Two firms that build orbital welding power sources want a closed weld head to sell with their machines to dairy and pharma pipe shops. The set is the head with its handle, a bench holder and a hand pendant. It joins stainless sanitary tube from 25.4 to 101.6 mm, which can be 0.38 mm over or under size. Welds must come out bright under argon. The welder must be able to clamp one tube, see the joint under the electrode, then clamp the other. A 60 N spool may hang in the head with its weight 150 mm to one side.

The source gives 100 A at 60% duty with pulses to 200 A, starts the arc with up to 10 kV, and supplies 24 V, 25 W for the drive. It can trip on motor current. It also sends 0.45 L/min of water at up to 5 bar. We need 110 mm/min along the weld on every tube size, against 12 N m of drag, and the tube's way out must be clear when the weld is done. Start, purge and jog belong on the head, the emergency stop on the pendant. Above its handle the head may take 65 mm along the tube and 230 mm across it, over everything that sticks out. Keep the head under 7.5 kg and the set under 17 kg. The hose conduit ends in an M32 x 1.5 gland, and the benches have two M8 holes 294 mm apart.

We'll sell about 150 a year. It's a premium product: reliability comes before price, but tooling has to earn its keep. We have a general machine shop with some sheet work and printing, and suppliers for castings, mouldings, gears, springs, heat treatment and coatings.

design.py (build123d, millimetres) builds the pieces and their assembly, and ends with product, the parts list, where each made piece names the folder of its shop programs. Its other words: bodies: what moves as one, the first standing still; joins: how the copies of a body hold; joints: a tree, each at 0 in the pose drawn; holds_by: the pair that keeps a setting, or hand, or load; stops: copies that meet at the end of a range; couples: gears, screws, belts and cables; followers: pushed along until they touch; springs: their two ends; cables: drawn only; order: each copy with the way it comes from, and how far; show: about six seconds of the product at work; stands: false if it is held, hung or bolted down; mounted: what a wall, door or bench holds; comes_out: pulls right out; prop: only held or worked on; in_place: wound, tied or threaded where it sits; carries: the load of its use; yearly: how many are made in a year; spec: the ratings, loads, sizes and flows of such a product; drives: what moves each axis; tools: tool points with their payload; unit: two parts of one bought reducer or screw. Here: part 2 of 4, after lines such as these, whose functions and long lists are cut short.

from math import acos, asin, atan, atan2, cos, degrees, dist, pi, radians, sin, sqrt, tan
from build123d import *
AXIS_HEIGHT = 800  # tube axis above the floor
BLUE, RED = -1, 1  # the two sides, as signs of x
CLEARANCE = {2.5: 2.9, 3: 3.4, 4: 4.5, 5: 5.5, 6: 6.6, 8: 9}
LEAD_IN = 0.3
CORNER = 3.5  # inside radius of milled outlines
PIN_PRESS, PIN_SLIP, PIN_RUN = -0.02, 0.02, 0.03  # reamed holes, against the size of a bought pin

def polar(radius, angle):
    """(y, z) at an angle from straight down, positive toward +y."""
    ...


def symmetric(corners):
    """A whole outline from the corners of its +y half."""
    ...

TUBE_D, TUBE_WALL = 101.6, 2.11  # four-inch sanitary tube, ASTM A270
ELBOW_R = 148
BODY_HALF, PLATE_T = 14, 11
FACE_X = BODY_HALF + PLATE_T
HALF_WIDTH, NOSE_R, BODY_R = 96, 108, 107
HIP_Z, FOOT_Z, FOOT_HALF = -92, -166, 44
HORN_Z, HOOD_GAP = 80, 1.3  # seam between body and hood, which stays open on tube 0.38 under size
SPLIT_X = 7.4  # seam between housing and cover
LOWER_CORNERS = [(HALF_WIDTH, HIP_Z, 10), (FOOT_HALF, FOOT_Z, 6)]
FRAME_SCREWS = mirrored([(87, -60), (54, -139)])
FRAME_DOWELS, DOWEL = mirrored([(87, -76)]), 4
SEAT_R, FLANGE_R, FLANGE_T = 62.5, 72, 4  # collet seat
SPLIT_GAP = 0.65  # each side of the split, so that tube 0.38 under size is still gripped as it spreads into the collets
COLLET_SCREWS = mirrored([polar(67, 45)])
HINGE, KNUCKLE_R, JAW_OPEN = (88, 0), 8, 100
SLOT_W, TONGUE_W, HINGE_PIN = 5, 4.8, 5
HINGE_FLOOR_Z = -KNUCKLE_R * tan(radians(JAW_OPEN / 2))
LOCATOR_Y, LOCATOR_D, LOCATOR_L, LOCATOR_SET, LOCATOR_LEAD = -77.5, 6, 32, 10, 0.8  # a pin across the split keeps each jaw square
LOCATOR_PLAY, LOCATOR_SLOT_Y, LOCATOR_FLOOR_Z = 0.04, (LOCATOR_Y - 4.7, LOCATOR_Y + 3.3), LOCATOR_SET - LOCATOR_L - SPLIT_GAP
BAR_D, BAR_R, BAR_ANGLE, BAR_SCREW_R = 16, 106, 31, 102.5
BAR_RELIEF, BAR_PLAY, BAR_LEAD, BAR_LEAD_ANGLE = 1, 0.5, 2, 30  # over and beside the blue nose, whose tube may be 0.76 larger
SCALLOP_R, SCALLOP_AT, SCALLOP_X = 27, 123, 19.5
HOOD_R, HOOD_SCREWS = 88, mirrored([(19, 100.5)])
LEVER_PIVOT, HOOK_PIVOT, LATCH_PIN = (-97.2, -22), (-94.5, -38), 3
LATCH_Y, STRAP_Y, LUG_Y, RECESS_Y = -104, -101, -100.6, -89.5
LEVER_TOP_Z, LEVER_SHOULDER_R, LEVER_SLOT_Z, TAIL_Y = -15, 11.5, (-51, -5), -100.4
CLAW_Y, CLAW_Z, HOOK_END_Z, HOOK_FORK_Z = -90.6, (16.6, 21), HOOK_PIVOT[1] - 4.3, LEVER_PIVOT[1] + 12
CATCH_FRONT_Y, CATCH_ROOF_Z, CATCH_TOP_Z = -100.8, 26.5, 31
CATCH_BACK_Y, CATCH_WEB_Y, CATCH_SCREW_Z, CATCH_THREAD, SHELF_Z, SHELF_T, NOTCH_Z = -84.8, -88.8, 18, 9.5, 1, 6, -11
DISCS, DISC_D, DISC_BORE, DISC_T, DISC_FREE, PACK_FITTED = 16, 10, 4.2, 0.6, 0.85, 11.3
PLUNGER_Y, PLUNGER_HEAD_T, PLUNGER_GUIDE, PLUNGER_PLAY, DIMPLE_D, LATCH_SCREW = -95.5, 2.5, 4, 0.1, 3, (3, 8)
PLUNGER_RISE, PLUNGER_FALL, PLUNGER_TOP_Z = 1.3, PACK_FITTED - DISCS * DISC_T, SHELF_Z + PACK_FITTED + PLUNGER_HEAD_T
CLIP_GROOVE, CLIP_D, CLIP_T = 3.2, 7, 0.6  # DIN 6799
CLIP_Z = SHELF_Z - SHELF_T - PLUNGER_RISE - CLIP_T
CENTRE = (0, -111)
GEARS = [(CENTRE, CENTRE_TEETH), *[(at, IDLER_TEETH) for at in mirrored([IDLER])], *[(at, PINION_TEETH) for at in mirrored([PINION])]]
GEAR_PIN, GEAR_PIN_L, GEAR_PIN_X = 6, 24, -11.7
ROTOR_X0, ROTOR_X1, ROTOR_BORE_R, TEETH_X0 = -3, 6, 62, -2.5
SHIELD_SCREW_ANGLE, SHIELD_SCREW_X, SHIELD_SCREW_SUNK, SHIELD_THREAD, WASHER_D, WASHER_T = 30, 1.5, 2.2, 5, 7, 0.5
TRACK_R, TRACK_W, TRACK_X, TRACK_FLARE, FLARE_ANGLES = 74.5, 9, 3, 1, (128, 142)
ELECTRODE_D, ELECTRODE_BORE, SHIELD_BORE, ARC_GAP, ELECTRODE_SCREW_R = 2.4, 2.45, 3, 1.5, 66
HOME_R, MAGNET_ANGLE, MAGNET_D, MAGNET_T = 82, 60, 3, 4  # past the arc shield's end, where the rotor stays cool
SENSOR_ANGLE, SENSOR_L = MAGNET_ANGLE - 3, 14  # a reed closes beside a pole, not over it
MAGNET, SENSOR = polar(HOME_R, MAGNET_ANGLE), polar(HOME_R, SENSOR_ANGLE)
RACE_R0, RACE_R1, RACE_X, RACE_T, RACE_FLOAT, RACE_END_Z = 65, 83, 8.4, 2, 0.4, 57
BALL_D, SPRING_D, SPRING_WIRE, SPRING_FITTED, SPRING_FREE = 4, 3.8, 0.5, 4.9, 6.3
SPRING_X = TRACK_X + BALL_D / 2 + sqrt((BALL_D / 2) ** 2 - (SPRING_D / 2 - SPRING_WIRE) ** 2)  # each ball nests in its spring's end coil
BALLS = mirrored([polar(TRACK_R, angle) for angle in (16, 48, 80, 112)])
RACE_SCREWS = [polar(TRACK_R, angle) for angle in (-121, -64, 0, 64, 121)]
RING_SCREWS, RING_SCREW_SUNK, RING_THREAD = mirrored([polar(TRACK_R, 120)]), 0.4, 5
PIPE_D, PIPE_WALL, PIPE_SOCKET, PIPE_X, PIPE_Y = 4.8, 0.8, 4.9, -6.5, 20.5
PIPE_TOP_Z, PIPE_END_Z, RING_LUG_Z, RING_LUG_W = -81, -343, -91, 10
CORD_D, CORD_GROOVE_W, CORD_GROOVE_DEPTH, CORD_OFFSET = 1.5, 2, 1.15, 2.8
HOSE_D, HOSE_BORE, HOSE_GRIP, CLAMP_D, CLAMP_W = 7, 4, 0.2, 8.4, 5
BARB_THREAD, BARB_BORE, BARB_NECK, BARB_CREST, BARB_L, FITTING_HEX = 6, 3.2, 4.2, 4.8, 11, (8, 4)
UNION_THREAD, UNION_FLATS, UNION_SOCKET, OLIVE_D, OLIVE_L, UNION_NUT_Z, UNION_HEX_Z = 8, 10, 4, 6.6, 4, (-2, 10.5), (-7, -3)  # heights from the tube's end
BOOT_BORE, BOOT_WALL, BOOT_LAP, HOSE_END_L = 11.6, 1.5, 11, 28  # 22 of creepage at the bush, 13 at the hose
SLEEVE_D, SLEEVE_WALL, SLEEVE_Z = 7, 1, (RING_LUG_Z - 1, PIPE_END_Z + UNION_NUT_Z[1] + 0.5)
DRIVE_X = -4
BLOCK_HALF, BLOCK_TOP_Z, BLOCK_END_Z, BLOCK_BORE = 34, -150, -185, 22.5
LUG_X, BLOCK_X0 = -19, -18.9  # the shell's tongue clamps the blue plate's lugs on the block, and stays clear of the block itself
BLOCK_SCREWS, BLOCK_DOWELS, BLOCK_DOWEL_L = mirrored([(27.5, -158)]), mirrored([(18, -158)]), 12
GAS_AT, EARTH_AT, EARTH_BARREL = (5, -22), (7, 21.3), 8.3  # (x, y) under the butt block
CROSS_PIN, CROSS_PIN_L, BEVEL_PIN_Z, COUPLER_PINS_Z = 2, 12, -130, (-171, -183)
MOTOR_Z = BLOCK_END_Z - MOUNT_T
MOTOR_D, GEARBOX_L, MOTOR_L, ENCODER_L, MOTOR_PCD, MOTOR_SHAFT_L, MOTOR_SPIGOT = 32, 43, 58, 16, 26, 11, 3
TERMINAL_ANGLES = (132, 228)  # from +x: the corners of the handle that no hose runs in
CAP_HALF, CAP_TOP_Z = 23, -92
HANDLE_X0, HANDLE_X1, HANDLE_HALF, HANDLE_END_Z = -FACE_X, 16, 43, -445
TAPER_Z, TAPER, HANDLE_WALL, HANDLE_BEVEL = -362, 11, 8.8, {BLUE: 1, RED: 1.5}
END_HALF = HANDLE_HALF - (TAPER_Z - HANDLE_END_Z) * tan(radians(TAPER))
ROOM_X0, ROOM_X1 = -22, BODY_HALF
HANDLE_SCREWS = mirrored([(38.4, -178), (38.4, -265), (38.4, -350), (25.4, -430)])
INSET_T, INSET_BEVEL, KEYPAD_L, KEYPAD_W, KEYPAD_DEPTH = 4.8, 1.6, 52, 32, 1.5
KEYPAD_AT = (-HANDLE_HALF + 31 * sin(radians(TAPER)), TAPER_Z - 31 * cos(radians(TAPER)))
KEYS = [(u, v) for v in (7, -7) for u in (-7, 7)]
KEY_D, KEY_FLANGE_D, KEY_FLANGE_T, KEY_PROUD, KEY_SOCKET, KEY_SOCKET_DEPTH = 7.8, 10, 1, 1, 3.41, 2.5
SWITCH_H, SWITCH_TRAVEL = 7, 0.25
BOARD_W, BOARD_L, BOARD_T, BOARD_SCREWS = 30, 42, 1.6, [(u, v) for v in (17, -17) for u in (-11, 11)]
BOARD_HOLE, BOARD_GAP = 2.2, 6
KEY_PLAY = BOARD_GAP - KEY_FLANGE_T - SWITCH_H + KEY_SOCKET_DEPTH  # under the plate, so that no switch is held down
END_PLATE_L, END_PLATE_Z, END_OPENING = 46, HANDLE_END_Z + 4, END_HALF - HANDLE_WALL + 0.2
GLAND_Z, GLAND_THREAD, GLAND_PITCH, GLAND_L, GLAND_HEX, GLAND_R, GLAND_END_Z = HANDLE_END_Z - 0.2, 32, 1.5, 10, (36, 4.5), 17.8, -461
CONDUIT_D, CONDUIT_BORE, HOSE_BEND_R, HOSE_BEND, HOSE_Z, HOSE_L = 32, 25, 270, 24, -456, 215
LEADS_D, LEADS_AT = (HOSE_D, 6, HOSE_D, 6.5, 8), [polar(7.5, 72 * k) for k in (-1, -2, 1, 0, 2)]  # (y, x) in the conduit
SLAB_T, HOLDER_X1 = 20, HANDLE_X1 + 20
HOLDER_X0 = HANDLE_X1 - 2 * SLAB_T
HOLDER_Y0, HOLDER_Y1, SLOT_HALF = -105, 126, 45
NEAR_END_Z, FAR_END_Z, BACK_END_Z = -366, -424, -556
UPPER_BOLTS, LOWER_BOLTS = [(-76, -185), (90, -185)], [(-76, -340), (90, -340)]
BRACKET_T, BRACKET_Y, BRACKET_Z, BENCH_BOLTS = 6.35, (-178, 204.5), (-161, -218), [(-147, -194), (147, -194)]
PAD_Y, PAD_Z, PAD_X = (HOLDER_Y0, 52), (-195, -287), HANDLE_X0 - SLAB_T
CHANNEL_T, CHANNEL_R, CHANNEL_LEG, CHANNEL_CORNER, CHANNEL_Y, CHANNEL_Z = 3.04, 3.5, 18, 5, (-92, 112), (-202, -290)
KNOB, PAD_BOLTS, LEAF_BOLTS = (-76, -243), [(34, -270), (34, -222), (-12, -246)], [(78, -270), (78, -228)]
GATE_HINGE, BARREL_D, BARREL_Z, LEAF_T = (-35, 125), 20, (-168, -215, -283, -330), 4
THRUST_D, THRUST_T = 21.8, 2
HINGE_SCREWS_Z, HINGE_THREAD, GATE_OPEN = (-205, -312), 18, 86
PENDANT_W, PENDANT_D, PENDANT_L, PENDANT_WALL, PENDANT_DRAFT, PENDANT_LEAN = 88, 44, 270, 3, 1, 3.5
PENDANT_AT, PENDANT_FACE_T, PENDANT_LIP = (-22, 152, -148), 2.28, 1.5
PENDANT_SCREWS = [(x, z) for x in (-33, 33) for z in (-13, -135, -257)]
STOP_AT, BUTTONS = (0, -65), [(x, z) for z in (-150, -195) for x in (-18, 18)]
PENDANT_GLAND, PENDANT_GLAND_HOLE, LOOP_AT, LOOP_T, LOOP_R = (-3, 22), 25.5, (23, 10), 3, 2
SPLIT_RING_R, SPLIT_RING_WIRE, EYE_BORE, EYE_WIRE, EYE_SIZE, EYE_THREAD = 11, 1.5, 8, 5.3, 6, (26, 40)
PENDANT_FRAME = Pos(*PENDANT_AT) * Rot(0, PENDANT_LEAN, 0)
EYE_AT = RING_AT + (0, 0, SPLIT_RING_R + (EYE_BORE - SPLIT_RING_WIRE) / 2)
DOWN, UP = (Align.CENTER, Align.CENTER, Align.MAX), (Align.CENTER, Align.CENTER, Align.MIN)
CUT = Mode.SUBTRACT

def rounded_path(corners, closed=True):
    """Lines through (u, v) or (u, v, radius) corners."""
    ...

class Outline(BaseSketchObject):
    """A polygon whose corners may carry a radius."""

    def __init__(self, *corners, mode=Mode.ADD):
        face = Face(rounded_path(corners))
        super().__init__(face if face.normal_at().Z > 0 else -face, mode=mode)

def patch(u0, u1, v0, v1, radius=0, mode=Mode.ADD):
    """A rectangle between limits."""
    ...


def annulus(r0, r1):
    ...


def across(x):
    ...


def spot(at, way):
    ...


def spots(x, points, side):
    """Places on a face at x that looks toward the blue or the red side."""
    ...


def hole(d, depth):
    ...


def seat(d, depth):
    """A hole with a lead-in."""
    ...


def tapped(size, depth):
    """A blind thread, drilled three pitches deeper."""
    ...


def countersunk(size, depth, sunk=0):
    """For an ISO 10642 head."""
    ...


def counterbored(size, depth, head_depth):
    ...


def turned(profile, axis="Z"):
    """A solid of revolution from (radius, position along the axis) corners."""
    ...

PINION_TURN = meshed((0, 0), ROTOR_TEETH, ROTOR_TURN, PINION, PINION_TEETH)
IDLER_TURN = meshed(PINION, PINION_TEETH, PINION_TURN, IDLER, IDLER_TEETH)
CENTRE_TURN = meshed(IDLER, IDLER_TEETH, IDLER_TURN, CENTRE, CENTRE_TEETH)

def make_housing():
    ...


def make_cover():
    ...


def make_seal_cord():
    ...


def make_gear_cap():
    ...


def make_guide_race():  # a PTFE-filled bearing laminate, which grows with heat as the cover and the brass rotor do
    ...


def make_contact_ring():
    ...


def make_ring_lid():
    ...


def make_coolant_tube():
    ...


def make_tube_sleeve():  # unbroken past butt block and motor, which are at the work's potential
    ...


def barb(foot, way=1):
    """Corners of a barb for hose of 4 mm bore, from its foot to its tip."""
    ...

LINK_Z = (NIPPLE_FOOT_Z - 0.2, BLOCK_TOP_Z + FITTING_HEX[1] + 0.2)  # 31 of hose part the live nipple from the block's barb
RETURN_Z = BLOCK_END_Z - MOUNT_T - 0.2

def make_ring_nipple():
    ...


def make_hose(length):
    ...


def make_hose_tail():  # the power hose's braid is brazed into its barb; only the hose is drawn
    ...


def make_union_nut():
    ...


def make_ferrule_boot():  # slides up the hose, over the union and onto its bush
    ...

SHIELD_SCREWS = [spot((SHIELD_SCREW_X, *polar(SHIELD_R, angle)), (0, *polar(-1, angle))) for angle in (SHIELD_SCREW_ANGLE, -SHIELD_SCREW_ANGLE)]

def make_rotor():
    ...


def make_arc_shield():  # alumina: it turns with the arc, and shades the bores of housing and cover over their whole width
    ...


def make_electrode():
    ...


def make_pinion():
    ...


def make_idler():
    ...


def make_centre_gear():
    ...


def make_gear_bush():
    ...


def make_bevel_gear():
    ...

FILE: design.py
def make_gearbox_output():
    with BuildPart() as output:
        add(turned([(0, MOTOR_SHAFT_L), (2.7, MOTOR_SHAFT_L), (3, MOTOR_SHAFT_L - 0.3), (3, -9.1), (12.5, -9.1), (12.5, -39), (3.3, -39), (3.3, -33), (0, -33)]))
        with Locations(spot((3, 0, COUPLER_PINS_Z[1] - MOTOR_Z), (1, 0, 0))):
            hole(CROSS_PIN, 6)
    return output.part


def make_motor_stator():
    r = MOTOR_D / 2
    with BuildPart() as stator:
        add(turned([(1.55, MOTOR_SPIGOT), (13, MOTOR_SPIGOT), (13, 0), (r, 0), (r, -MOTOR_L), (13, -MOTOR_L), (13, -MOTOR_L - 3), (1.55, -MOTOR_L - 3), (1.55, 6 - MOTOR_L), (10.5, 6 - MOTOR_L), (10.5, -4), (1.55, -4)]))
        with Locations(*[Rot(0, 0, angle) * Pos(r, 0, 4 - MOTOR_L) for angle in TERMINAL_ANGLES]):
            Box(4, 2.8, 0.5)
    return stator.part


def make_sun_pinion():
    return make_ring(3 - 0.02, 6, 6)


def make_motor_rotor():  # shaft, armature, commutator and code wheel
    wheel = -MOTOR_L - 7
    return turned([(0, 9.5), (1.5, 9.5), (1.5, -4.1), (10, -4.1), (10, -42), (4, -42), (4, 6.1 - MOTOR_L), (1.5, 6.1 - MOTOR_L),
                   (1.5, wheel), (11, wheel), (11, wheel - 0.6), (0, wheel - 0.6)])


def make_encoder():
    with BuildPart() as encoder:
        add(turned([(13, 0), (15, 0), (15, -ENCODER_L), (0, -ENCODER_L), (0, 5 - ENCODER_L), (13, 5 - ENCODER_L)]))
        with Locations((0, -8, -ENCODER_L)):  # keyed socket
            Box(11, 5, 4, align=DOWN)
    return encoder.part


# ---------------------------------------------------------------- clamps

def knuckle(way, grow=0):
    """Corners of the hinge's knuckle, above (1) or below (-1) the split: a 45 degree ramp, then the round."""
    r = KNUCKLE_R + grow
    return [(HINGE[0] - r * sqrt(2), -way * SPLIT_GAP, CORNER), (HINGE[0] + r, way * r * (1 + sqrt(2)), r)]


def ramp(way):
    foot, crown = knuckle(way)
    return [(foot[0] - SPLIT_GAP, *foot[1:]), crown]


def collet_seat(side, half):
    """Seat, flange recess and two M3 for a collet half: 1 the lower, -1 the upper. The seat is left bare for the weld current."""
    with Locations(*spots(side * FACE_X, [(0, 0)], side)):
        hole(2 * SEAT_R, PLATE_T)
        hole(2 * FLANGE_R + 0.4, FLANGE_T)
    with Locations(*spots(side * FACE_X, [(y, half * z) for y, z in COLLET_SCREWS], side)):
        hole(3, PLATE_T)


def side_plate(side):
    middle, z = side * (BODY_HALF + PLATE_T / 2), LEVER_PIVOT[1]
    latch_edge = [(-HALF_WIDTH, z - 27, 1), (RECESS_Y, z - 22, CORNER), (RECESS_Y, z - 11, CORNER), (LUG_Y, z - 2.5, 3.4), (LUG_Y, z + 2.5, 3.4),
                  (1.5 - HALF_WIDTH, NOTCH_Z, 2), (CATCH_BACK_Y + 0.3, NOTCH_Z, CORNER), (CATCH_BACK_Y + 0.3, -SPLIT_GAP)]
    window = [(BLOCK_HALF + 0.2, FOOT_Z, CORNER + 0.2), (BLOCK_HALF + 0.2, BLOCK_TOP_Z + 0.1, CORNER), (CAP_HALF, BLOCK_TOP_Z + 0.1), (CAP_HALF, CAP_TOP_Z, 5)] if side == BLUE else []
    with BuildPart() as plate:
        with BuildSketch(across(side * BODY_HALF)):
            Outline(*ramp(1), *symmetric([*LOWER_CORNERS, *window]), *latch_edge)
        extrude(amount=side * PLATE_T)
        if side == BLUE:
            with BuildSketch(across(-BODY_HALF)):  # lugs behind the handle's tongue
                Outline((CAP_HALF, BLOCK_TOP_Z + 1), (CAP_HALF, FOOT_Z, CORNER + 0.2), (FOOT_HALF - 5, FOOT_Z), (FOOT_HALF - 5, BLOCK_TOP_Z + 1))
                mirror(about=Plane.YZ)
            extrude(amount=LUG_X + BODY_HALF)
        collet_seat(side, 1)
        with BuildSketch(Plane.XY.offset(HINGE_FLOOR_Z)):  # hinge fork; its floor stops the jaw
            patch(middle - SLOT_W / 2, middle + SLOT_W / 2, FLANGE_R + 0.8, NOSE_R, SLOT_W / 2 - 0.05)
        extrude(amount=30, mode=CUT)
        with BuildSketch(Plane.XZ.offset(-RECESS_Y)):  # lever fork
            patch(middle - SLOT_W / 2, middle + SLOT_W / 2, *LEVER_SLOT_Z, SLOT_W / 2 - 0.05)
        extrude(amount=20, mode=CUT)
        with BuildSketch(Plane.XY.offset(LOCATOR_FLOOR_Z)):  # the jaw's locating pin swings into this slot
            with Locations((middle, sum(LOCATOR_SLOT_Y) / 2)):
                SlotOverall(LOCATOR_SLOT_Y[1] - LOCATOR_SLOT_Y[0], LOCATOR_D + LOCATOR_PLAY, rotation=90)
        extrude(amount=-LOCATOR_FLOOR_Z, mode=CUT)
        chamfer(plate.edges(Select.LAST).filter_by_position(Axis.Z, -SPLIT_GAP - 0.1, 0), LOCATOR_LEAD)
        for at, pin in ((HINGE, HINGE_PIN), (LEVER_PIVOT, LATCH_PIN)):
            with Locations(*spots(side * FACE_X, [at], side)):
                seat(pin + PIN_PRESS, PLATE_T)
        with Locations(*spots(side * BODY_HALF, FRAME_DOWELS + (BLOCK_DOWELS if side == RED else []), -side)):
            seat(DOWEL + PIN_SLIP, 7.5)
        with Locations(*spots(side * FACE_X, FRAME_SCREWS, side)):
            if side == BLUE:
                counterbored(4, PLATE_T, 4.2)
            else:
                hole(4, PLATE_T)
        with Locations(*spots(side * FACE_X, BLOCK_SCREWS, side)):  # the weld current returns here, through faces that are left bare
            if side == RED:
                counterbored(4, PLATE_T, 4.2)
            else:
                hole(CLEARANCE[4], PLATE_T)
    return plate.part


def make_blue_plate():
    return side_plate(BLUE)


def make_red_plate():
    return side_plate(RED)


BARS = [180 + BAR_ANGLE, 180 - BAR_ANGLE]


def jaw(side):
    middle, cheek = side * (BODY_HALF + PLATE_T / 2), (PLATE_T - TONGUE_W) / 2
    relief, swing = KNUCKLE_R + 0.4, radians(JAW_OPEN)
    roof = HINGE[0] + relief * cos((swing + radians(135)) / 2) / cos((radians(135) - swing) / 2), relief * sin((swing + radians(135)) / 2) / cos((radians(135) - swing) / 2)
    with BuildPart() as piece:
        with BuildSketch(across(side * BODY_HALF)):
            Outline(*ramp(-1), (HALF_WIDTH, NOSE_R), (-HALF_WIDTH, NOSE_R), (-HALF_WIDTH, CATCH_TOP_Z + 0.2), (CATCH_BACK_Y, CATCH_TOP_Z + 0.2, 1.7), (CATCH_BACK_Y, SPLIT_GAP))
            Circle(NOSE_R, mode=Mode.INTERSECT)
        extrude(amount=side * PLATE_T)
        collet_seat(side, -1)
        for x, way in ((side * BODY_HALF, side), (side * FACE_X, -side)):  # hinge tongue
            with BuildSketch(across(x)):
                Outline((roof[0] - 30, roof[1] - 30), (*roof, relief), (roof[0] + 30 * sin(swing), roof[1] - 30 * cos(swing)), (roof[0] + 30, roof[1] - 30))
            extrude(amount=way * cheek, mode=CUT)
        with Locations(*spots(side * FACE_X, [polar(SCALLOP_AT, angle) for angle in BARS], side)):
            hole(2 * SCALLOP_R, FACE_X - SCALLOP_X)
        with Locations(*spots(side * (FACE_X - cheek), [HINGE], side)):
            seat(HINGE_PIN + PIN_RUN, PLATE_T)
        with Locations(spot((middle, CATCH_BACK_Y, CATCH_SCREW_Z), (0, -1, 0))):
            tapped(4, CATCH_THREAD)
        with Locations(spot((middle, LOCATOR_Y, SPLIT_GAP), (0, 0, -1))):
            seat(LOCATOR_D + PIN_PRESS, LOCATOR_SET)
        with Locations(*spots(side * FACE_X, HOOD_SCREWS, side)):
            if side == RED:
                countersunk(3, PLATE_T)
            else:
                hole(5, PLATE_T)  # set screws that guide the hood
        if side == RED:
            with Locations(*spots(SCALLOP_X, [polar(BAR_SCREW_R, angle) for angle in BARS], RED)):
                hole(3, PLATE_T)
    return piece.part


def make_blue_jaw():
    return jaw(BLUE)


def make_red_jaw():
    return jaw(RED)


def make_collet():  # origin in its outer face
    with BuildPart() as collet:
        for radius, thickness in ((SEAT_R, PLATE_T), (FLANGE_R, FLANGE_T)):
            with BuildSketch(across(0)):
                annulus(TUBE_D / 2, radius)
                patch(-NOSE_R, NOSE_R, -SPLIT_GAP, NOSE_R, mode=CUT)
            extrude(amount=-thickness)
        with Locations(*spots(0, COLLET_SCREWS, RED)):
            countersunk(3, FLANGE_T)
    return collet.part


def make_hood():
    with BuildPart() as hood:
        with BuildSketch(across(BODY_HALF)):
            annulus(HOOD_R, BODY_R)
            patch(-69, 69, HORN_Z + HOOD_GAP, NOSE_R, mode=Mode.INTERSECT)
        extrude(amount=0.3 - 2 * BODY_HALF)
        with Locations(*spots(BODY_HALF, HOOD_SCREWS, RED)):
            tapped(3, 11)
    return hood.part


BAR_PROFILE = [(0, -FACE_X), (BAR_D / 2 - 0.5, -FACE_X), (BAR_D / 2, 0.5 - FACE_X), (BAR_D / 2, FACE_X - LEAD_IN), (BAR_D / 2 - LEAD_IN, FACE_X), (0, FACE_X)]
BAR_LUG_X = -SCALLOP_X - BAR_PLAY


def make_bridge_bar():  # lies across the hood and keeps the jaws' noses from spreading
    seat_z = NOSE_R - BAR_R
    with BuildPart() as bar:
        add(turned(BAR_PROFILE, "X"))
        with BuildSketch(Plane.XZ):  # it sits on the red nose and clears the blue one, which its lug takes in by a lead-in
            Outline((SCALLOP_X, -BAR_D / 2), (SCALLOP_X, seat_z), (1 - BODY_HALF, seat_z), (1 - BODY_HALF, seat_z + BAR_RELIEF), (BAR_LUG_X, seat_z + BAR_RELIEF),
                    (BAR_LUG_X, BAR_LEAD / tan(radians(BAR_LEAD_ANGLE)) - BAR_D / 2), (BAR_LUG_X - BAR_LEAD, -BAR_D / 2), (0, -BAR_D))
        extrude(amount=BAR_D, both=True, mode=CUT)
        with Locations(*spots(FACE_X, [(0, BAR_SCREW_R - BAR_R)], RED)):
            countersunk(3, FACE_X - SCALLOP_X)
    return bar.part


def make_latch_lever():
    z = LEVER_PIVOT[1]
    with BuildPart() as lever:
        with BuildSketch(across(-PLATE_T / 2)):  # the tail stops on the plate's edge, past centre
            Outline((LATCH_Y, LEVER_TOP_Z, 2), (LEVER_PIVOT[0] - 2, LEVER_TOP_Z, 3), (LEVER_PIVOT[0] + 3.4, z + 3, 3.4), (RECESS_Y - 0.7, z - 13, 4), (RECESS_Y - 0.7, z - 19.5, 4), (-HALF_WIDTH, z - 24, CORNER),
                    (-HALF_WIDTH, -68, 6), (TAIL_Y, -88, 20), (TAIL_Y, -105, 14), (-105.6, -114.5, 1), (-108.2, -113, 1), (LATCH_Y, -104.3, 11))
        extrude(amount=PLATE_T)
        for side in (BLUE, RED):  # tongue; its shoulders curve round the hook's fork
            with BuildSketch(across(side * TONGUE_W / 2)):
                patch(-NOSE_R, 0, HOOK_PIVOT[1], 0)
                with Locations(HOOK_PIVOT):
                    Circle(LEVER_SHOULDER_R)
            extrude(amount=side * PLATE_T, mode=CUT)
        for at, fit in ((LEVER_PIVOT, PIN_RUN), (HOOK_PIVOT, PIN_PRESS)):
            with Locations(*spots(TONGUE_W / 2, [at], RED)):
                seat(LATCH_PIN + fit, TONGUE_W)
    return lever.part


def make_latch_hook():
    with BuildPart() as hook:
        with BuildSketch(across(-PLATE_T / 2)):  # the strap stops on the catch's shelf with the screw over the dimple
            Outline((LATCH_Y, CLAW_Z[1], 1.5), (CLAW_Y, CLAW_Z[1], 1), (CLAW_Y, CLAW_Z[0], 1.5), (STRAP_Y, CLAW_Z[0], 1.7), (STRAP_Y, HOOK_END_Z + 14.3, CORNER),
                    (RECESS_Y - 0.7, HOOK_END_Z + 6, 4), (RECESS_Y - 0.7, HOOK_END_Z, 4), (LATCH_Y, HOOK_END_Z, 1.5))
        extrude(amount=PLATE_T)
        with BuildSketch(Plane.XZ):  # fork
            patch(-SLOT_W / 2, SLOT_W / 2, HOOK_END_Z - SLOT_W, HOOK_FORK_Z, SLOT_W / 2 - 0.05)
        extrude(amount=NOSE_R, mode=CUT)
        with Locations(*spots(PLATE_T / 2, [HOOK_PIVOT], RED)):
            seat(LATCH_PIN + PIN_RUN, PLATE_T)
        with Locations((0, PLUNGER_Y, CLAW_Z[1])):  # this screw is set once, on tube of the nominal size
            hole(LATCH_SCREW[0], CLAW_Z[1] - CLAW_Z[0])
    return hook.part


def make_catch():  # only its roof shows; web and shelf carry the plunger behind the hook
    foot, top = SHELF_Z - SHELF_T, CATCH_TOP_Z + 0.2
    with BuildPart() as catch:
        with BuildSketch(across(-PLATE_T / 2)):
            Outline((CATCH_BACK_Y, foot, 2), (CATCH_FRONT_Y, foot, 1), (CATCH_FRONT_Y, SHELF_Z), (CATCH_WEB_Y, SHELF_Z, 1.7), (CATCH_WEB_Y, CATCH_ROOF_Z, 1.7),
                    (CATCH_FRONT_Y, CATCH_ROOF_Z), (CATCH_FRONT_Y, top), (CATCH_BACK_Y, top, 1.8))
        extrude(amount=PLATE_T)
        with Locations(spot((0, CATCH_WEB_Y, CATCH_SCREW_Z), (0, -1, 0))):
            countersunk(4, CATCH_BACK_Y - CATCH_WEB_Y)
        with Locations((0, PLUNGER_Y, SHELF_Z)):
            hole(PLUNGER_GUIDE, SHELF_T)
    return catch.part


STEM_R, STEM_END_Z, GROOVE_Z = (PLUNGER_GUIDE - PLUNGER_PLAY) / 2, CLIP_Z - 1.3, (CLIP_Z, CLIP_Z + CLIP_T + 0.1)
PLUNGER_PROFILE = [(STEM_R - LEAD_IN, STEM_END_Z), (STEM_R, STEM_END_Z + LEAD_IN), (STEM_R, SHELF_Z + PACK_FITTED), (DISC_D / 2, SHELF_Z + PACK_FITTED), (DISC_D / 2, PLUNGER_TOP_Z)]


def make_catch_plunger():  # the hook's screw sits in its dimple, and can't slip off while the lever shuts
    with BuildPart() as plunger:
        add(turned([(0, STEM_END_Z), *PLUNGER_PROFILE, (DIMPLE_D / 2, PLUNGER_TOP_Z), (0, PLUNGER_TOP_Z - DIMPLE_D / 2)]))
        with BuildSketch(Plane.XY.offset(GROOVE_Z[0])):
            annulus(CLIP_GROOVE / 2, DISC_D / 2)
        extrude(amount=GROOVE_Z[1] - GROOVE_Z[0], mode=CUT)
    return plunger.part


def make_disc_springs():  # stacked singly, face to face
    pitch, r0, r1 = PACK_FITTED / DISCS, DISC_BORE / 2, DISC_D / 2
    dish = pitch - DISC_T
    outside = [corner for k in range(2, DISCS, 2) for corner in ((r1, k * pitch - dish), (r0 + 0.3, k * pitch), (r1, k * pitch + dish))]
    inside = [corner for k in range(1, DISCS, 2) for corner in ((r0, k * pitch - dish), (r1 - 0.3, k * pitch), (r0, k * pitch + dish))]
    return turned([(r0, 0), (r1, 0), *outside, (r1, PACK_FITTED), (r0, PACK_FITTED), *reversed(inside)])


def make_plunger_clip():  # DIN 6799
    with BuildPart() as clip:
        with BuildSketch():
            annulus(CLIP_GROOVE / 2, CLIP_D / 2)
            patch(0, CLIP_D, -0.42 * CLIP_GROOVE, 0.42 * CLIP_GROOVE, mode=CUT)
        extrude(amount=CLIP_T)
    return clip.part


def make_latch_screw():  # origin at the centre of its ball point
    d, length = LATCH_SCREW
    with BuildPart() as screw:
        Sphere(d / 2)
        Cylinder(d / 2, length - d / 2, align=UP)
        socket(d / 2, length - d / 2, 0.52 * d)
    return screw.part


# ---------------------------------------------------------------- handle

KEYPAD_FRAME = Pos(DRIVE_X, *KEYPAD_AT) * Rot(90 + TAPER, 0, 0)  # z out of the handle's near edge
KEYPAD_BACK = -KEYPAD_DEPTH - INSET_T


def handle_shell(side):
    outside, floor = (HANDLE_X0, ROOM_X0) if side == BLUE else (HANDLE_X1, ROOM_X1)
    room_half, slot_t = HANDLE_HALF - HANDLE_WALL, INSET_T + 0.2
    edge = [(HANDLE_HALF, FOOT_Z, 2), (HANDLE_HALF, TAPER_Z, 30), (END_HALF, HANDLE_END_Z, 3)]
    tongue = [(BLOCK_HALF, BLOCK_TOP_Z, CORNER + 0.2), (BLOCK_HALF, FOOT_Z, CORNER)] if side == BLUE else []
    with BuildPart() as shell:
        with BuildSketch(across(outside)):
            Outline(*symmetric(tongue + edge))
        extrude(amount=DRIVE_X - outside)
        chamfer(shell.faces().sort_by(Axis.X)[0 if side == BLUE else -1].edges(), HANDLE_BEVEL[side])
        with BuildSketch(across(DRIVE_X)):  # seat of the butt block
            patch(-room_half, room_half, BLOCK_END_Z - 8, 0)
            patch(-HANDLE_HALF, HANDLE_HALF, FOOT_Z, 0)
        extrude(amount=(LUG_X if side == BLUE else floor) - DRIVE_X, mode=CUT)
        with BuildSketch(across(DRIVE_X)):  # room for motor, board and hoses
            Outline(*symmetric([(room_half, BLOCK_END_Z + 4, CORNER), (room_half, TAPER_Z, 30), (END_HALF - HANDLE_WALL, HANDLE_END_Z + 3, CORNER)]))
            with Locations((0, END_PLATE_Z + INSET_T / 2)):
                SlotOverall(END_PLATE_L + 0.2, slot_t)
            patch(-END_OPENING, END_OPENING, HANDLE_END_Z - 1, END_PLATE_Z + INSET_T)
        extrude(amount=floor - DRIVE_X, mode=CUT)
        with BuildSketch(across(DRIVE_X)):  # window and slots of the keypad
            with Locations(Pos(*KEYPAD_AT) * Rot(0, 0, TAPER)):
                Rectangle(2 * HANDLE_WALL + 8, KEYPAD_L - 8)
                with Locations((KEYPAD_DEPTH + INSET_T / 2, 0)):
                    SlotOverall(KEYPAD_L + 0.2, slot_t, rotation=90)
        extrude(amount=side * (KEYPAD_W / 2 + 0.1), mode=CUT)
        if side == BLUE:
            with Locations(*spots(outside, BLOCK_SCREWS, BLUE)):
                countersunk(4, LUG_X - outside)
            with Locations(*spots(DRIVE_X, HANDLE_SCREWS, RED)):
                tapped(3, 9)
        else:
            with Locations(*spots(outside, HANDLE_SCREWS, RED)):
                counterbored(3, outside - DRIVE_X, 7)
    return shell.part


def make_front_shell():
    return handle_shell(BLUE)


def make_back_shell():
    return handle_shell(RED)


def inset_plate(width, length):
    """A plate under z = 0 whose ends are bevelled to sit in the shells' slots."""
    end, bevel = length / 2, INSET_BEVEL
    with BuildPart() as plate:
        with BuildSketch(across(-width / 2)):
            Outline(*symmetric([(end - bevel, 0), (end, -bevel), (end, bevel - INSET_T), (end - bevel, -INSET_T)]))
        extrude(amount=width)
    return plate.part


def make_keypad_plate():
    blank = inset_plate(KEYPAD_W, KEYPAD_L)
    with BuildPart() as plate:
        add(blank)
        with Locations(*KEYS):
            hole(KEY_D + 0.2, INSET_T)
        with Locations(*BOARD_SCREWS):
            hole(2, INSET_T)
    return plate.part


def make_end_plate():
    width, boss = ROOM_X1 - ROOM_X0 - 0.2, END_PLATE_Z - GLAND_Z
    blank = inset_plate(width, END_PLATE_L)
    with BuildPart() as plate:
        add(blank)
        with Locations((0, 0, -INSET_T)):  # a boss brings the gland's hexagon out of the shells
            Box(width, 2 * END_OPENING - 0.3, boss, align=DOWN)
        hole(GLAND_THREAD, INSET_T + boss)  # M32 x 1.5 for a conduit gland, EN 60423
    return plate.part


KEY_TOP = KEY_PLAY + INSET_T + KEY_PROUD
KEY_PROFILE = [(0, -KEY_FLANGE_T), (KEY_FLANGE_D / 2, -KEY_FLANGE_T), (KEY_FLANGE_D / 2, 0), (KEY_D / 2, 0), (KEY_D / 2, KEY_TOP - 0.6), (KEY_D / 2 - 0.6, KEY_TOP), (0, KEY_TOP)]


def make_key():  # pressed on its switch's plunger
    with BuildPart() as key:
        add(turned(KEY_PROFILE))
        with Locations(spot((0, 0, -KEY_FLANGE_T), (0, 0, -1))):
            seat(KEY_SOCKET, KEY_SOCKET_DEPTH)
    return key.part


def make_keypad_board():
    with BuildPart() as board:
        with BuildSketch():
            Rectangle(BOARD_W, BOARD_L)
            with Locations(*BOARD_SCREWS):
                Circle(BOARD_HOLE / 2, mode=CUT)
        extrude(amount=BOARD_T)
    return board.part


def make_key_switch():
    with BuildPart() as switch:
        Box(6, 6, 3.5, align=UP)
        with Locations((0, 0, 3.5)):
            hole(3.55, 1.5 + SWITCH_TRAVEL)
    return switch.part


def make_switch_plunger():
    return turned([(0, 2), (1.75, 2), (1.75, SWITCH_H), (0, SWITCH_H)])


def hose_line(s):
    """The place s along the hose package, with z along it."""
    bend = min(s / HOSE_BEND_R, radians(HOSE_BEND))
    run, way = s - bend * HOSE_BEND_R, Vector(-sin(bend), 0, -cos(bend))
    at = Vector(DRIVE_X - HOSE_BEND_R * (1 - cos(bend)), 0, HOSE_Z - HOSE_BEND_R * sin(bend)) + way * run
    return Plane(at, x_dir=(0, 1, 0), z_dir=way)


CONDUIT_PITCH, CONDUIT_SET = 2.5, 2  # half a corrugation; so many of them lie above the bend


def make_conduit_gland():  # origin under the end plate
    r, bore, end, floor, cup = GLAND_THREAD / 2, CONDUIT_BORE / 2, GLAND_END_Z - GLAND_Z, HOSE_Z + CONDUIT_SET * CONDUIT_PITCH + 0.3 - GLAND_Z, CONDUIT_D / 2 + 0.1
    head = hexagon(*GLAND_HEX)
    with BuildPart() as gland:
        add(Rot(180, 0, 90) * head)
        hole(CONDUIT_BORE, GLAND_HEX[1])
        add(turned([(bore, GLAND_L), (r, GLAND_L), (r, 0), (GLAND_R, 0), (GLAND_R, end), (cup, end), (cup, floor), (bore, floor)]))
    return gland.part


def make_gland_insert():  # grips each lead where it leaves the handle
    with BuildPart() as insert:
        with BuildSketch():
            Circle(CONDUIT_BORE / 2)
            for d, (y, x) in zip(LEADS_D, LEADS_AT):
                with Locations((x, y)):
                    Circle(d / 2, mode=CUT)
        extrude(amount=GLAND_L)
    return insert.part


def make_conduit():
    steps, pitch = 2 * round(HOSE_L / 2 / CONDUIT_PITCH), CONDUIT_PITCH
    outside = Solid.make_loft([Wire.make_circle(CONDUIT_D / 2 - 1.4 * (k % 2), hose_line(k * pitch)) for k in range(-CONDUIT_SET, steps + 1)], ruled=True)
    inside = Solid.make_loft([Wire.make_circle(CONDUIT_BORE / 2, hose_line(k * 5 * pitch - 2)) for k in range(-1, steps // 5 + 3)], ruled=True)
    with BuildPart() as conduit:
        add(outside)
        add(inside, mode=CUT)
    return conduit.part


def make_kink_spring():  # its first turns grip the gland
    turns, pitch, wire, points = 22, 5.4, 2, []
    for k in range(turns * 12 + 1):
        s = k * pitch / 12 - 4.5
        r = (CONDUIT_D + wire) / 2 + 0.1 + (GLAND_R - CONDUIT_D / 2 - 0.08) * min(1, max(0, (24 - s) / 17))
        points.append(hose_line(s).from_local_coords((r * cos(k * pi / 6), r * sin(k * pi / 6), 0)))
    with BuildPart() as spring:
        path = Edge.make_spline(points)
        with BuildSketch(Plane(path @ 0, z_dir=path % 0)):
            Circle(wire / 2)
        sweep(path=path, is_frenet=True)
    return spring.part


# ---------------------------------------------------------------- bench holder

def slab(x, ys, zs, holes):
    """A white plate from x toward the red side; holes: (diameter, places)."""
    with BuildPart() as plate:
        with BuildSketch(across(x)):
            patch(*ys, *zs, 1)
            for d, places in holes:
                with Locations(*places):
                    Circle(d / 2, mode=CUT)
        extrude(amount=SLAB_T)
    return plate.part


def make_back_plate():
    blank = slab(HANDLE_X1, (HOLDER_Y0, HOLDER_Y1), (FOOT_Z, BACK_END_Z), [(CLEARANCE[8], UPPER_BOLTS)])
    with BuildPart() as plate:
        add(blank)
        with Locations(*spots(HOLDER_X1, LOWER_BOLTS, RED)):
            countersunk(8, SLAB_T)
    return plate.part


def make_near_cheek():
    return slab(0, (HOLDER_Y0, -SLOT_HALF), (FOOT_Z, NEAR_END_Z), [(CLEARANCE[8], [UPPER_BOLTS[0], LOWER_BOLTS[0]]), (8, [KNOB])])

def make_far_cheek():
    blank = slab(0, (SLOT_HALF, HOLDER_Y1), (FOOT_Z, FAR_END_Z), [(CLEARANCE[8], [UPPER_BOLTS[1], LOWER_BOLTS[1]])])
    with BuildPart() as cheek:
        add(blank)
        with Locations(*[spot((SLAB_T / 2, HOLDER_Y1, z), (0, 1, 0)) for z in HINGE_SCREWS_Z]):
            tapped(6, HINGE_THREAD)
    return cheek.part


def make_gate_pad():
    blank = slab(PAD_X, PAD_Y, PAD_Z, [(CLEARANCE[8], [KNOB])])
    with BuildPart() as pad:
        add(blank)
        with Locations(*spots(HANDLE_X0, PAD_BOLTS, RED)):
            counterbored(5, SLAB_T, 6)
    return pad.part


def make_bench_bracket():
    with BuildPart() as bracket:
        with BuildSketch(across(HOLDER_X1)):
            (near, ear), (top, bottom) = BRACKET_Y, BRACKET_Z  # the pendant hangs from the ear at its far end
            Outline(*[(y, z, 6) for y, z in ((near, top), (near, bottom), (ear, bottom), (ear, EYE_AT.Z + 10), (ear - 20, EYE_AT.Z + 10), (ear - 20, top))])
            with Locations(*BENCH_BOLTS):
                Circle(CLEARANCE[8] / 2, mode=CUT)
        extrude(amount=BRACKET_T)
        with Locations(*spots(HOLDER_X1 + BRACKET_T, UPPER_BOLTS, RED)):
            countersunk(8, BRACKET_T)
        with Locations(*spots(HOLDER_X1, [(EYE_AT.Y, EYE_AT.Z)], BLUE)):
            hole(EYE_SIZE, BRACKET_T)
    return bracket.part


def make_gate_channel():
    tip, web, (top, bottom), t = PAD_X - CHANNEL_LEG, PAD_X - CHANNEL_T, CHANNEL_Z, CHANNEL_T
    with BuildPart() as channel:
        with BuildSketch(Plane.XZ.offset(-CHANNEL_Y[0])):
            Outline((tip, top), (PAD_X, top, CHANNEL_R + t), (PAD_X, bottom, CHANNEL_R + t), (tip, bottom), (tip, bottom + t), (web, bottom + t, CHANNEL_R), (web, top - t, CHANNEL_R), (tip, top - t))
        extrude(amount=CHANNEL_Y[0] - CHANNEL_Y[1])
        fillet(channel.edges().filter_by(Axis.Z).group_by(Axis.X)[0], CHANNEL_CORNER)
        with Locations(*spots(PAD_X, PAD_BOLTS + LEAF_BOLTS, RED)):
            hole(CLEARANCE[5], t)
        with Locations(*spots(PAD_X, [KNOB], RED)):
            hole(CLEARANCE[8], t)
    return channel.part


def make_hinge_post():  # the fixed half, with its pin
    (x, y), r, (top, upper, lower, bottom) = GATE_HINGE, BARREL_D / 2, BARREL_Z
    with BuildPart() as post:
        for z0, z1 in ((upper, top), (bottom, lower)):
            with BuildSketch(Plane.XY.offset(z0)):
                with Locations(GATE_HINGE):
                    Circle(r)
                patch(x, HOLDER_X0 + 1, HOLDER_Y1, HOLDER_Y1 + LEAF_T)
            extrude(amount=z1 - z0)
        with Locations((x, y, upper + THRUST_T / 2), (x, y, lower - THRUST_T / 2)):
            Cylinder(THRUST_D / 2, THRUST_T)
        with BuildSketch(Plane.XY.offset(bottom)):
            with Locations(GATE_HINGE):
                Circle(r / 2)
            patch(HOLDER_X0, HANDLE_X1, HOLDER_Y1, HOLDER_Y1 + LEAF_T)
        extrude(amount=top - bottom)
        with Locations(*HINGE_SCREWS):
            hole(CLEARANCE[6], LEAF_T)
    return post.part


HINGE_SCREWS = [spot((HOLDER_X0 + SLAB_T * (k + 0.5), HOLDER_Y1 + LEAF_T, z), (0, 1, 0)) for k in (0, 1) for z in HINGE_SCREWS_Z]


def make_hinge_leaf():
    r, (_, upper, lower, _) = BARREL_D / 2, BARREL_Z
    with BuildPart() as leaf:
        with BuildSketch(Plane.XY.offset(lower + 0.1)):
            patch(PAD_X, PAD_X + LEAF_T, PAD_Y[1] + 12, GATE_HINGE[1])
            with Locations(GATE_HINGE):
                Circle(r)
                Circle(r / 2 + 0.05, mode=CUT)
        extrude(amount=upper - lower - 0.2)
        with Locations(*spots(PAD_X + LEAF_T, LEAF_BOLTS, RED)):
            hole(CLEARANCE[5], LEAF_T)
    return leaf.part


KNOB_STUD = 40


def make_star_knob():
    dome = turned([(0, 14), (26, 14), (33, 19, 3), (33, 26, 4), (20, 31, 30), (0, 31)])
    with BuildPart() as knob:
        with BuildSketch(Plane.XY.offset(14)) as star:
            Circle(32)
            with PolarLocations(36, 5, 18):
                Circle(14, mode=CUT)
            fillet(star.vertices(), 4)
        extrude(amount=17)
        add(dome, mode=Mode.INTERSECT)
        Cylinder(15, 15, align=UP)
        Cylinder(4, KNOB_STUD, align=DOWN)
    return knob.part


# ---------------------------------------------------------------- pendant

PENDANT_INSET = (PENDANT_D - PENDANT_GLAND[1]) * tan(radians(PENDANT_DRAFT))
GLAND_SEAT = Pos(*PENDANT_GLAND, PENDANT_INSET - PENDANT_L) * Rot(180 - PENDANT_DRAFT, 0, 0)  # z out of the lower wall


def pendant_rim(inset, radius=0):
    patch(inset - PENDANT_W / 2, PENDANT_W / 2 - inset, -inset, inset - PENDANT_L, radius)


def pendant_form(inset):
    """The case, or the room in it, drafted from the rim to the back."""
    with BuildPart() as form:
        with BuildSketch(Plane.XZ.offset(-PENDANT_D)):
            pendant_rim(inset)
        extrude(amount=PENDANT_D - inset, taper=PENDANT_DRAFT)
        fillet(form.edges().filter_by(Axis.X).group_by(Axis.Y)[0].sort_by(Axis.Z)[-1], 14 - inset)
        fillet(form.edges().filter_by(Axis.X).group_by(Axis.Y)[0].sort_by(Axis.Z)[0], 5 - inset)
        fillet([edge for edge in form.edges() if abs(edge.center().X) > 1 and edge.center().Y < PENDANT_D - 1], 1.5 if inset else 2.5)
    return form.part


def pendant_room():
    """The room in the case, with the rebate on which the face closes it"""
    form = pendant_form(PENDANT_WALL)
    with BuildPart() as room:
        add(form)
        with BuildSketch(Plane.XZ.offset(-PENDANT_D)):
            pendant_rim(PENDANT_LIP, 1.5)
        extrude(amount=PENDANT_FACE_T, taper=PENDANT_DRAFT)
    return room.part


def make_pendant_shell():  # origin at the top of its ribbed back
    outside, room, rim = pendant_form(0), pendant_room(), PENDANT_D - PENDANT_FACE_T
    with BuildPart() as shell:
        add(outside)
        add(room, mode=CUT)
        with Locations(*[spot((x, rim, z), (0, 1, 0)) for x, z in PENDANT_SCREWS]):  # screw bosses
            Cone(3.3, 2.9, rim - 2.5, align=DOWN)
        with BuildSketch(Plane.XZ.offset(1 - rim)):  # ribs tie them to the walls
            for x, z in PENDANT_SCREWS:
                patch(x * 1.04, x * 1.27, z - 0.7, z + 0.7)
        extrude(amount=rim - 3.5, taper=-0.55)
        with Locations(*[spot((x, rim, z), (0, 1, 0)) for x, z in PENDANT_SCREWS]):
            Cone(1.1, 1.22, 11, align=DOWN, mode=CUT)
        with BuildSketch(Plane.XZ):  # ribbed back
            with Locations((0, -PENDANT_L / 2 - 8)), GridLocations(4.5, 0, 17, 1):
                Rectangle(2, PENDANT_L - 28)
        extrude(amount=-0.6, mode=CUT)
        with BuildSketch(Plane.XZ.offset(-PENDANT_D)):  # hanging loop
            Outline((2, -1), (14, 20, 5), (32, 20, 5), (42, -1))
            with Locations(LOOP_AT):
                Outline(*[(u, v, LOOP_R) for u, v in ((0, 2 * LOOP_R), (-6, -6.4), (6, -6.4))], mode=CUT)
        extrude(amount=LOOP_T)
        with Locations(spot((*PENDANT_GLAND, -PENDANT_L), (0, 0, -1))):
            hole(PENDANT_GLAND_HOLE, 2 * PENDANT_WALL)
    return shell.part


def make_pendant_face():
    with BuildPart() as face:
        with BuildSketch(Plane.XZ.offset(-PENDANT_D)):
            pendant_rim(PENDANT_LIP + 0.3, 1.5)
            for d, places in ((22.5, [STOP_AT]), (7.2, BUTTONS), (3.2, PENDANT_SCREWS)):
                with Locations(*places):
                    Circle(d / 2, mode=CUT)
        extrude(amount=PENDANT_FACE_T)
    return face.part


def make_emergency_stop():  # mushroom head on an M22 barrel
    return turned([(0, -11), (11, -11), (11, 0), (15, 0), (15, 8), (10, 8), (10, 14), (20, 14), (20, 24, 5), (0, 27)])


def make_stop_contacts():  # nut and contact block, behind the face
    with BuildPart() as contacts:
        Cylinder(14, 9, align=DOWN)
        hole(22, 9)
        with Locations((0, 0, -9)):
            Box(28, 28, 14, align=DOWN)
    return contacts.part


def make_push_button():  # origin on its shoulder, behind the face
    with BuildPart() as button:
        add(turned([(0, -10), (4.75, -10), (4.75, 0), (3.5, 0), (3.5, 6), (2, 6), (2, 11), (0, 11)]))
        with Locations((-2, 0, -10), (2, 0, -10)):
            Box(2, 0.6, 4, align=DOWN)
    return button.part


def make_panel_nut(d, across_flats, height):
    body = hexagon(across_flats, height)
    with BuildPart() as nut:
        add(body)
        Cylinder(d / 2, height, align=UP, mode=CUT)
    return nut.part


def make_pendant_gland():  # with a ribbed bend guard
    ribs = [corner for k in range(5) for corner in ((11, 16 + 14 * k), (14.5 - 0.5 * k, 19 + 14 * k), (14.5 - 0.5 * k, 23 + 14 * k), (11, 26 + 14 * k))]
    return turned([(7.7, -9), (12.5, -9), (12.5, 0), (15, 0), (15, 13), *ribs, (11, 112), (9, 130), (7.7, 130)])


def make_split_ring():  # the pendant's loop hangs on it
    with BuildPart() as ring:
        Torus(SPLIT_RING_R, SPLIT_RING_WIRE / 2, rotation=(0, 90, 0))
    return ring.part


def make_screw_eye():
    r = (EYE_BORE + EYE_WIRE) / 2
    with BuildPart() as eye:
        Torus(r, EYE_WIRE / 2, rotation=(90, 0, 0))
        with BuildSketch(across(r)):
            Circle(EYE_WIRE / 2 - 0.1)
        extrude(amount=EYE_THREAD[0] - r)
        with BuildSketch(across(EYE_THREAD[0])):
            Circle(EYE_SIZE / 2)
        extrude(amount=EYE_THREAD[1] - EYE_THREAD[0])
    return eye.part


# ---------------------------------------------------------------- workpiece

def workpiece(side, run, top, nut_z, nut_tilt):
    """A straight run, an elbow, the union's liner and its slotted nut."""
    r, leg = TUBE_D / 2, side * (run + ELBOW_R)
    liner = turned([(r - 1, top - 50), (r + 1.2, top - 50), (r + 1.2, top - 28), (63, top - 22), (63, top), (r - 1, top)])
    with BuildPart() as nut:
        add(turned([(r - 0.5, -15), (72, -15), (74, -13), (74, 13), (72, 15), (63, 15), (63, -9), (r - 0.5, -9)]))
        with PolarLocations(74, 6, 5):
            Box(8, 10, 30, mode=CUT)
    with BuildPart() as piece:
        path = Plane.XZ * rounded_path([(0, 0), (leg, 0, ELBOW_R), (leg, top - 40)], closed=False)
        with BuildSketch(Plane.YZ):
            annulus(r - TUBE_WALL, r)
        sweep(path=path)
        add(Pos(leg, 0, 0) * liner)
        if run > 2 * FACE_X:  # a finished weld
            add(turned([(r - 1, run - 10), (r + 0.8, run - 7), (r + 0.8, run - 3), (r - 1, run)], "X"))
        add(Pos(leg, 0, nut_z) * Rot(0, nut_tilt, 0) * nut.part)
    return piece.part


def make_elbow():
    return workpiece(BLUE, 22, 215, 126, -10)


def make_tube():
    return workpiece(RED, 124, 228, 142, 22)


# ---------------------------------------------------------------- standard parts

def socket(across_flats, top, depth):
    with BuildSketch(Plane.XY.offset(top)) as key:
        RegularPolygon(across_flats / 2, 6, major_radius=False)
    extrude(key.sketch, amount=-depth, mode=CUT)


def shank(d, length):
    return [(0, -length), (0.38 * d, -length), (d / 2, 0.12 * d - length)]


def make_cap_screw(d, length):  # ISO 4762
    r, key = {2: (1.9, 1.5), 3: (2.75, 2.5), 4: (3.5, 3), 5: (4.25, 4), 6: (5, 5)}[d]
    with BuildPart() as screw:
        add(turned([*shank(d, length), (d / 2, 0), (r, 0), (r, 0.9 * d), (r - 0.1 * d, d), (0, d)]))
        socket(key, d, 0.55 * d)
    return screw.part


def make_countersunk_screw(d, length):  # ISO 10642
    with BuildPart() as screw:
        add(turned([*shank(d, length), (d / 2, -0.62 * d), (1.12 * d, 0), (0, 0)]))
        socket({2.5: 1.5, 3: 2, 4: 2.5, 8: 5}[d], 0, 0.44 * d)
    return screw.part


def make_button_screw():  # ISO 7380 M3 x 6
    with BuildPart() as screw:
        add(turned([*shank(3, 6), (1.5, 0), (2.85, 0), (2.85, 0.35), (1.5, 1.65, 1), (0, 1.65)]))
        socket(2, 1.65, 1)
    return screw.part


def make_set_screw(d, length):  # ISO 4026
    with BuildPart() as screw:
        add(turned([*shank(d, length), (d / 2, 0), (0, 0)]))
        socket(d / 2, 0, 0.52 * d)
    return screw.part


def make_tapping_screw():
    with BuildPart() as screw:
        add(turned([(0, -9.5), (0.3, -9.5), (1.45, -7.2), (1.45, 0), (2.75, 0), (2.75, 1.4), (1.8, 2.4), (0, 2.4)]))
        with Locations((0, 0, 2.4)):
            Box(2.8, 0.7, 1.3, align=DOWN, mode=CUT)
            Box(0.7, 2.8, 1.3, align=DOWN, mode=CUT)
    return screw.part


def hexagon(across_flats, height):
    corner = across_flats / sqrt(3)
    with BuildPart() as prism:
        with BuildSketch():
            RegularPolygon(across_flats / 2, 6, major_radius=False)
        extrude(amount=height)
        add(turned([(0, 0), (corner + 0.1, 0), (corner + 0.1, height - 0.08 * across_flats), (across_flats / 2 - 0.1, height), (0, height)]), mode=Mode.INTERSECT)
    return prism.part


def make_hex_bolt():  # ISO 4017 M8 x 25
    head = hexagon(13, 5.3)
    with BuildPart() as bolt:
        add(head)
        add(turned([*shank(8, 25), (4, 0), (0, 0)]))
    return bolt.part


def make_lock_nut(d):  # ISO 7040
    flats, height, top = {5: (8, 4.7, 6.2), 8: (13, 6.8, 9.2)}[d]
    body = hexagon(flats, height)
    with BuildPart() as nut:
        add(body)
        add(turned([(0, height), (0.47 * flats, height), (0.4 * flats, top), (0, top)]))
        Cylinder(d / 2, top, align=UP, mode=CUT)
    return nut.part


def make_ring(bore, d, height):
    return turned([(bore / 2, 0), (d / 2, 0), (d / 2, height), (bore / 2, height)])


def make_pin(d, length):  # ISO 2338
    return turned([(0, 0), (0.4 * d, 0), (d / 2, 0.1 * d), (d / 2, length - 0.1 * d), (0.4 * d, length), (0, length)])


def make_ball():
    with BuildPart() as ball:
        Sphere(BALL_D / 2)
    return ball.part


def make_ball_spring():
    return make_ring(SPRING_D - 2 * SPRING_WIRE, SPRING_D, SPRING_FITTED)


def make_magnet():
    return turned([(0, 0), (MAGNET_D / 2, 0), (MAGNET_D / 2, MAGNET_T), (0, MAGNET_T)])


def make_home_sensor():
    with BuildPart() as sensor:
        Box(2.8, SENSOR_L, 4.8)
    return sensor.part


def make_fitting(size, bore, tail):
    """A screw-in fitting; tail: its outline beyond the hexagon."""
    body = hexagon(*FITTING_HEX)
    with BuildPart() as fitting:
        add(body)
        add(turned([*shank(size, 4.5), (size / 2, 0), *tail, (0, tail[-1][1])]))
        Cylinder(bore / 2, 50, mode=CUT)
    return fitting.part


def make_earth_lug():
    with BuildPart() as lug:
        with BuildSketch():
            annulus(2.65, 5)
            patch(-3.6, 3.6, 3, EARTH_BARREL + 3.6)
        extrude(amount=1)
        with Locations((0, EARTH_BARREL, 1)):
            Cylinder(3.5, 14, align=UP)
    return lug.part


def make_plug(d, length, nose_d):
    """A plug of the hose package, with its lead's end at the origin."""
    return turned([(0, 0), (0.3 * d, 0), (d / 2, 0.35 * length), (d / 2, length), (nose_d / 2, length), (nose_d / 2, length + 16), (0, length + 16)])


# ---------------------------------------------------------------- assembly

HEAD = Pos(0, 0, AXIS_HEIGHT)
DRIVE, PENDANT = HEAD * Pos(DRIVE_X, 0, 0), HEAD * PENDANT_FRAME
MOTOR, KEYPAD = DRIVE * Pos(0, 0, MOTOR_Z), HEAD * KEYPAD_FRAME
SIDES = (BLUE, RED)
LATCH_X = [side * (BODY_HALF + PLATE_T / 2) for side in SIDES]
GEAR_TURNS = [CENTRE_TURN, IDLER_TURN, 180 - IDLER_TURN, PINION_TURN, 180 - PINION_TURN]
GEAR_PLACES = [HEAD * Pos(0, *at) * Rot(turn, 0, 0) for (at, _), turn in zip(GEARS, GEAR_TURNS)]
COLLETS = [HEAD * Rot(0, 0, 90 - 90 * side) * Rot(turn, 0, 0) * Pos(FACE_X, 0, 0) for side in SIDES for turn in (0, 180)]
BAR_PLACES = [HEAD * Rot(angle - 180, 0, 0) * Pos(0, 0, BAR_R) for angle in BARS]
PLUG_X, PLUG_D, LEADS_Y = -330, 22, (-56, -28, 0, 28, 56)
PENDANT_PLUG = (-330, 174, PLUG_D / 2)


def on_head(x, points, side):
    return [HEAD * place for place in spots(x, points, side)]


def on_pendant(points, behind=0):
    return [PENDANT * Plane((x, PENDANT_D - behind, z), x_dir=(1, 0, 0), z_dir=(0, 1, 0)).location for x, z in points]


def on_feed(z):
    return HEAD * Pos(PIPE_X, PIPE_Y, z)


def on_return(z):
    return HEAD * Pos(PIPE_X, -PIPE_Y, z)


def on_latches(y, z):
    return [HEAD * Pos(x, y, z) for x in LATCH_X]


def copies(piece, places):
    return [place * piece for place in places]


def under_block(at, drop=0):
    return HEAD * Pos(*at, BLOCK_END_Z - drop) * Rot(0, 180, 0)


if __name__ == "__main__":
    assembly = Compound(children=[
        HEAD * make_housing(),  # Housing-1
        HEAD * make_cover(),  # Cover-1
        HEAD * make_gear_cap(),  # Gear cap-1
        *copies(make_seal_cord(), [HEAD * Pos(SPLIT_X - CORD_GROOVE_DEPTH + CORD_D / 2, 0, 0) * Rot(0, 0, turn) * Plane.YZ.location for turn in (0, 180)]),  # Seal cord
        HEAD * make_guide_race(),  # Guide race-1
        *copies(make_ball(), on_head(TRACK_X + BALL_D / 2, BALLS, RED)),  # Ball
        *copies(make_ball_spring(), on_head(SPRING_X, BALLS, RED)),  # Ball spring
        *copies(make_countersunk_screw(2.5, 10), on_head(TRACK_X + RACE_FLOAT, RACE_SCREWS, BLUE)),  # Race screw
        HEAD * make_contact_ring(),  # Contact ring-1
        HEAD * make_ring_lid(),  # Ring lid-1
        *copies(make_countersunk_screw(2.5, 6), on_head(ROTOR_X0 - RING_SCREW_SUNK, RING_SCREWS, RED)),  # Ring screw
        on_feed(0) * make_coolant_tube(),  # Coolant tube-1
        on_feed(0) * make_tube_sleeve(),  # Tube sleeve-1
        on_feed(PIPE_END_Z) * make_union_nut(),  # Union nut-1
        on_feed(PIPE_END_Z + UNION_SOCKET) * make_ring(PIPE_D - 0.02, OLIVE_D, OLIVE_L),  # Union olive-1
        on_feed(PIPE_END_Z) * make_hose_tail(),  # Hose tail-1
        on_feed(PIPE_END_Z + UNION_HEX_Z[0]) * make_hose(HOSE_END_L),  # Power hose-1
        on_feed(PIPE_END_Z + UNION_HEX_Z[0]) * make_ring(HOSE_D - HOSE_GRIP, CLAMP_D, -BARB_L),  # Hose ferrule-1
        on_feed(SLEEVE_Z[1]) * make_ring(SLEEVE_D - HOSE_GRIP, BOOT_BORE + HOSE_GRIP, BOOT_LAP),  # Boot bush-1
        on_feed(PIPE_END_Z) * make_ferrule_boot(),  # Ferrule boot-1
        on_return(0) * make_ring_nipple(),  # Ring nipple-1
        on_return(LINK_Z[0]) * make_hose(LINK_Z[0] - LINK_Z[1]),  # Link hose-1
        *copies(make_fitting(BARB_THREAD, BARB_BORE, barb(FITTING_HEX[1])), [on_return(BLOCK_TOP_Z) * Rot(0, 0, 30), under_block((PIPE_X, -PIPE_Y))]),  # Water barb
        on_return(RETURN_Z) * make_hose(HOSE_END_L),  # Return hose-1
        *copies(make_ring(HOSE_D - HOSE_GRIP, CLAMP_D, -CLAMP_W), [on_return(z) for z in (LINK_Z[0] - 0.4, LINK_Z[1] + CLAMP_W + 0.4, RETURN_Z)]),  # Hose clip
        HEAD * make_rotor(),  # Rotor-1
        HEAD * make_arc_shield(),  # Arc shield-1
        *copies(make_ring(3.2, WASHER_D, WASHER_T), [HEAD * place * Pos(0, 0, -SHIELD_SCREW_SUNK) for place in SHIELD_SCREWS]),  # Shield washer
        *copies(make_button_screw(), [HEAD * place * Pos(0, 0, WASHER_T - SHIELD_SCREW_SUNK) for place in SHIELD_SCREWS]),  # Shield screw
        HEAD * Pos(0, 0, -TUBE_D / 2 - ARC_GAP) * make_electrode(),  # Electrode-1
        *copies(make_set_screw(3, 4), on_head(ELECTRODE_D / 2 + 4, [polar(ELECTRODE_SCREW_R, 0)], RED)),  # Electrode screw
        *copies(make_magnet(), on_head(ROTOR_X1 - MAGNET_T - 0.2, [MAGNET], RED)),  # Home magnet
        HEAD * Pos(BODY_HALF - 1.6, *SENSOR) * Rot(SENSOR_ANGLE, 0, 0) * make_home_sensor(),  # Home sensor-1
        GEAR_PLACES[0] * make_centre_gear(),  # Centre gear-1
        *copies(make_idler(), GEAR_PLACES[1:3]),  # Idler
        *copies(make_pinion(), GEAR_PLACES[3:]),  # Pinion
        *copies(make_gear_bush(), GEAR_PLACES),  # Gear bush
        *copies(make_pin(GEAR_PIN, GEAR_PIN_L), on_head(GEAR_PIN_X, [at for at, _ in GEARS], RED)),  # Gear pin
        DRIVE * Pos(0, *CENTRE) * Rot(0, -90, 0) * make_bevel_gear(),  # Bevel gear-1
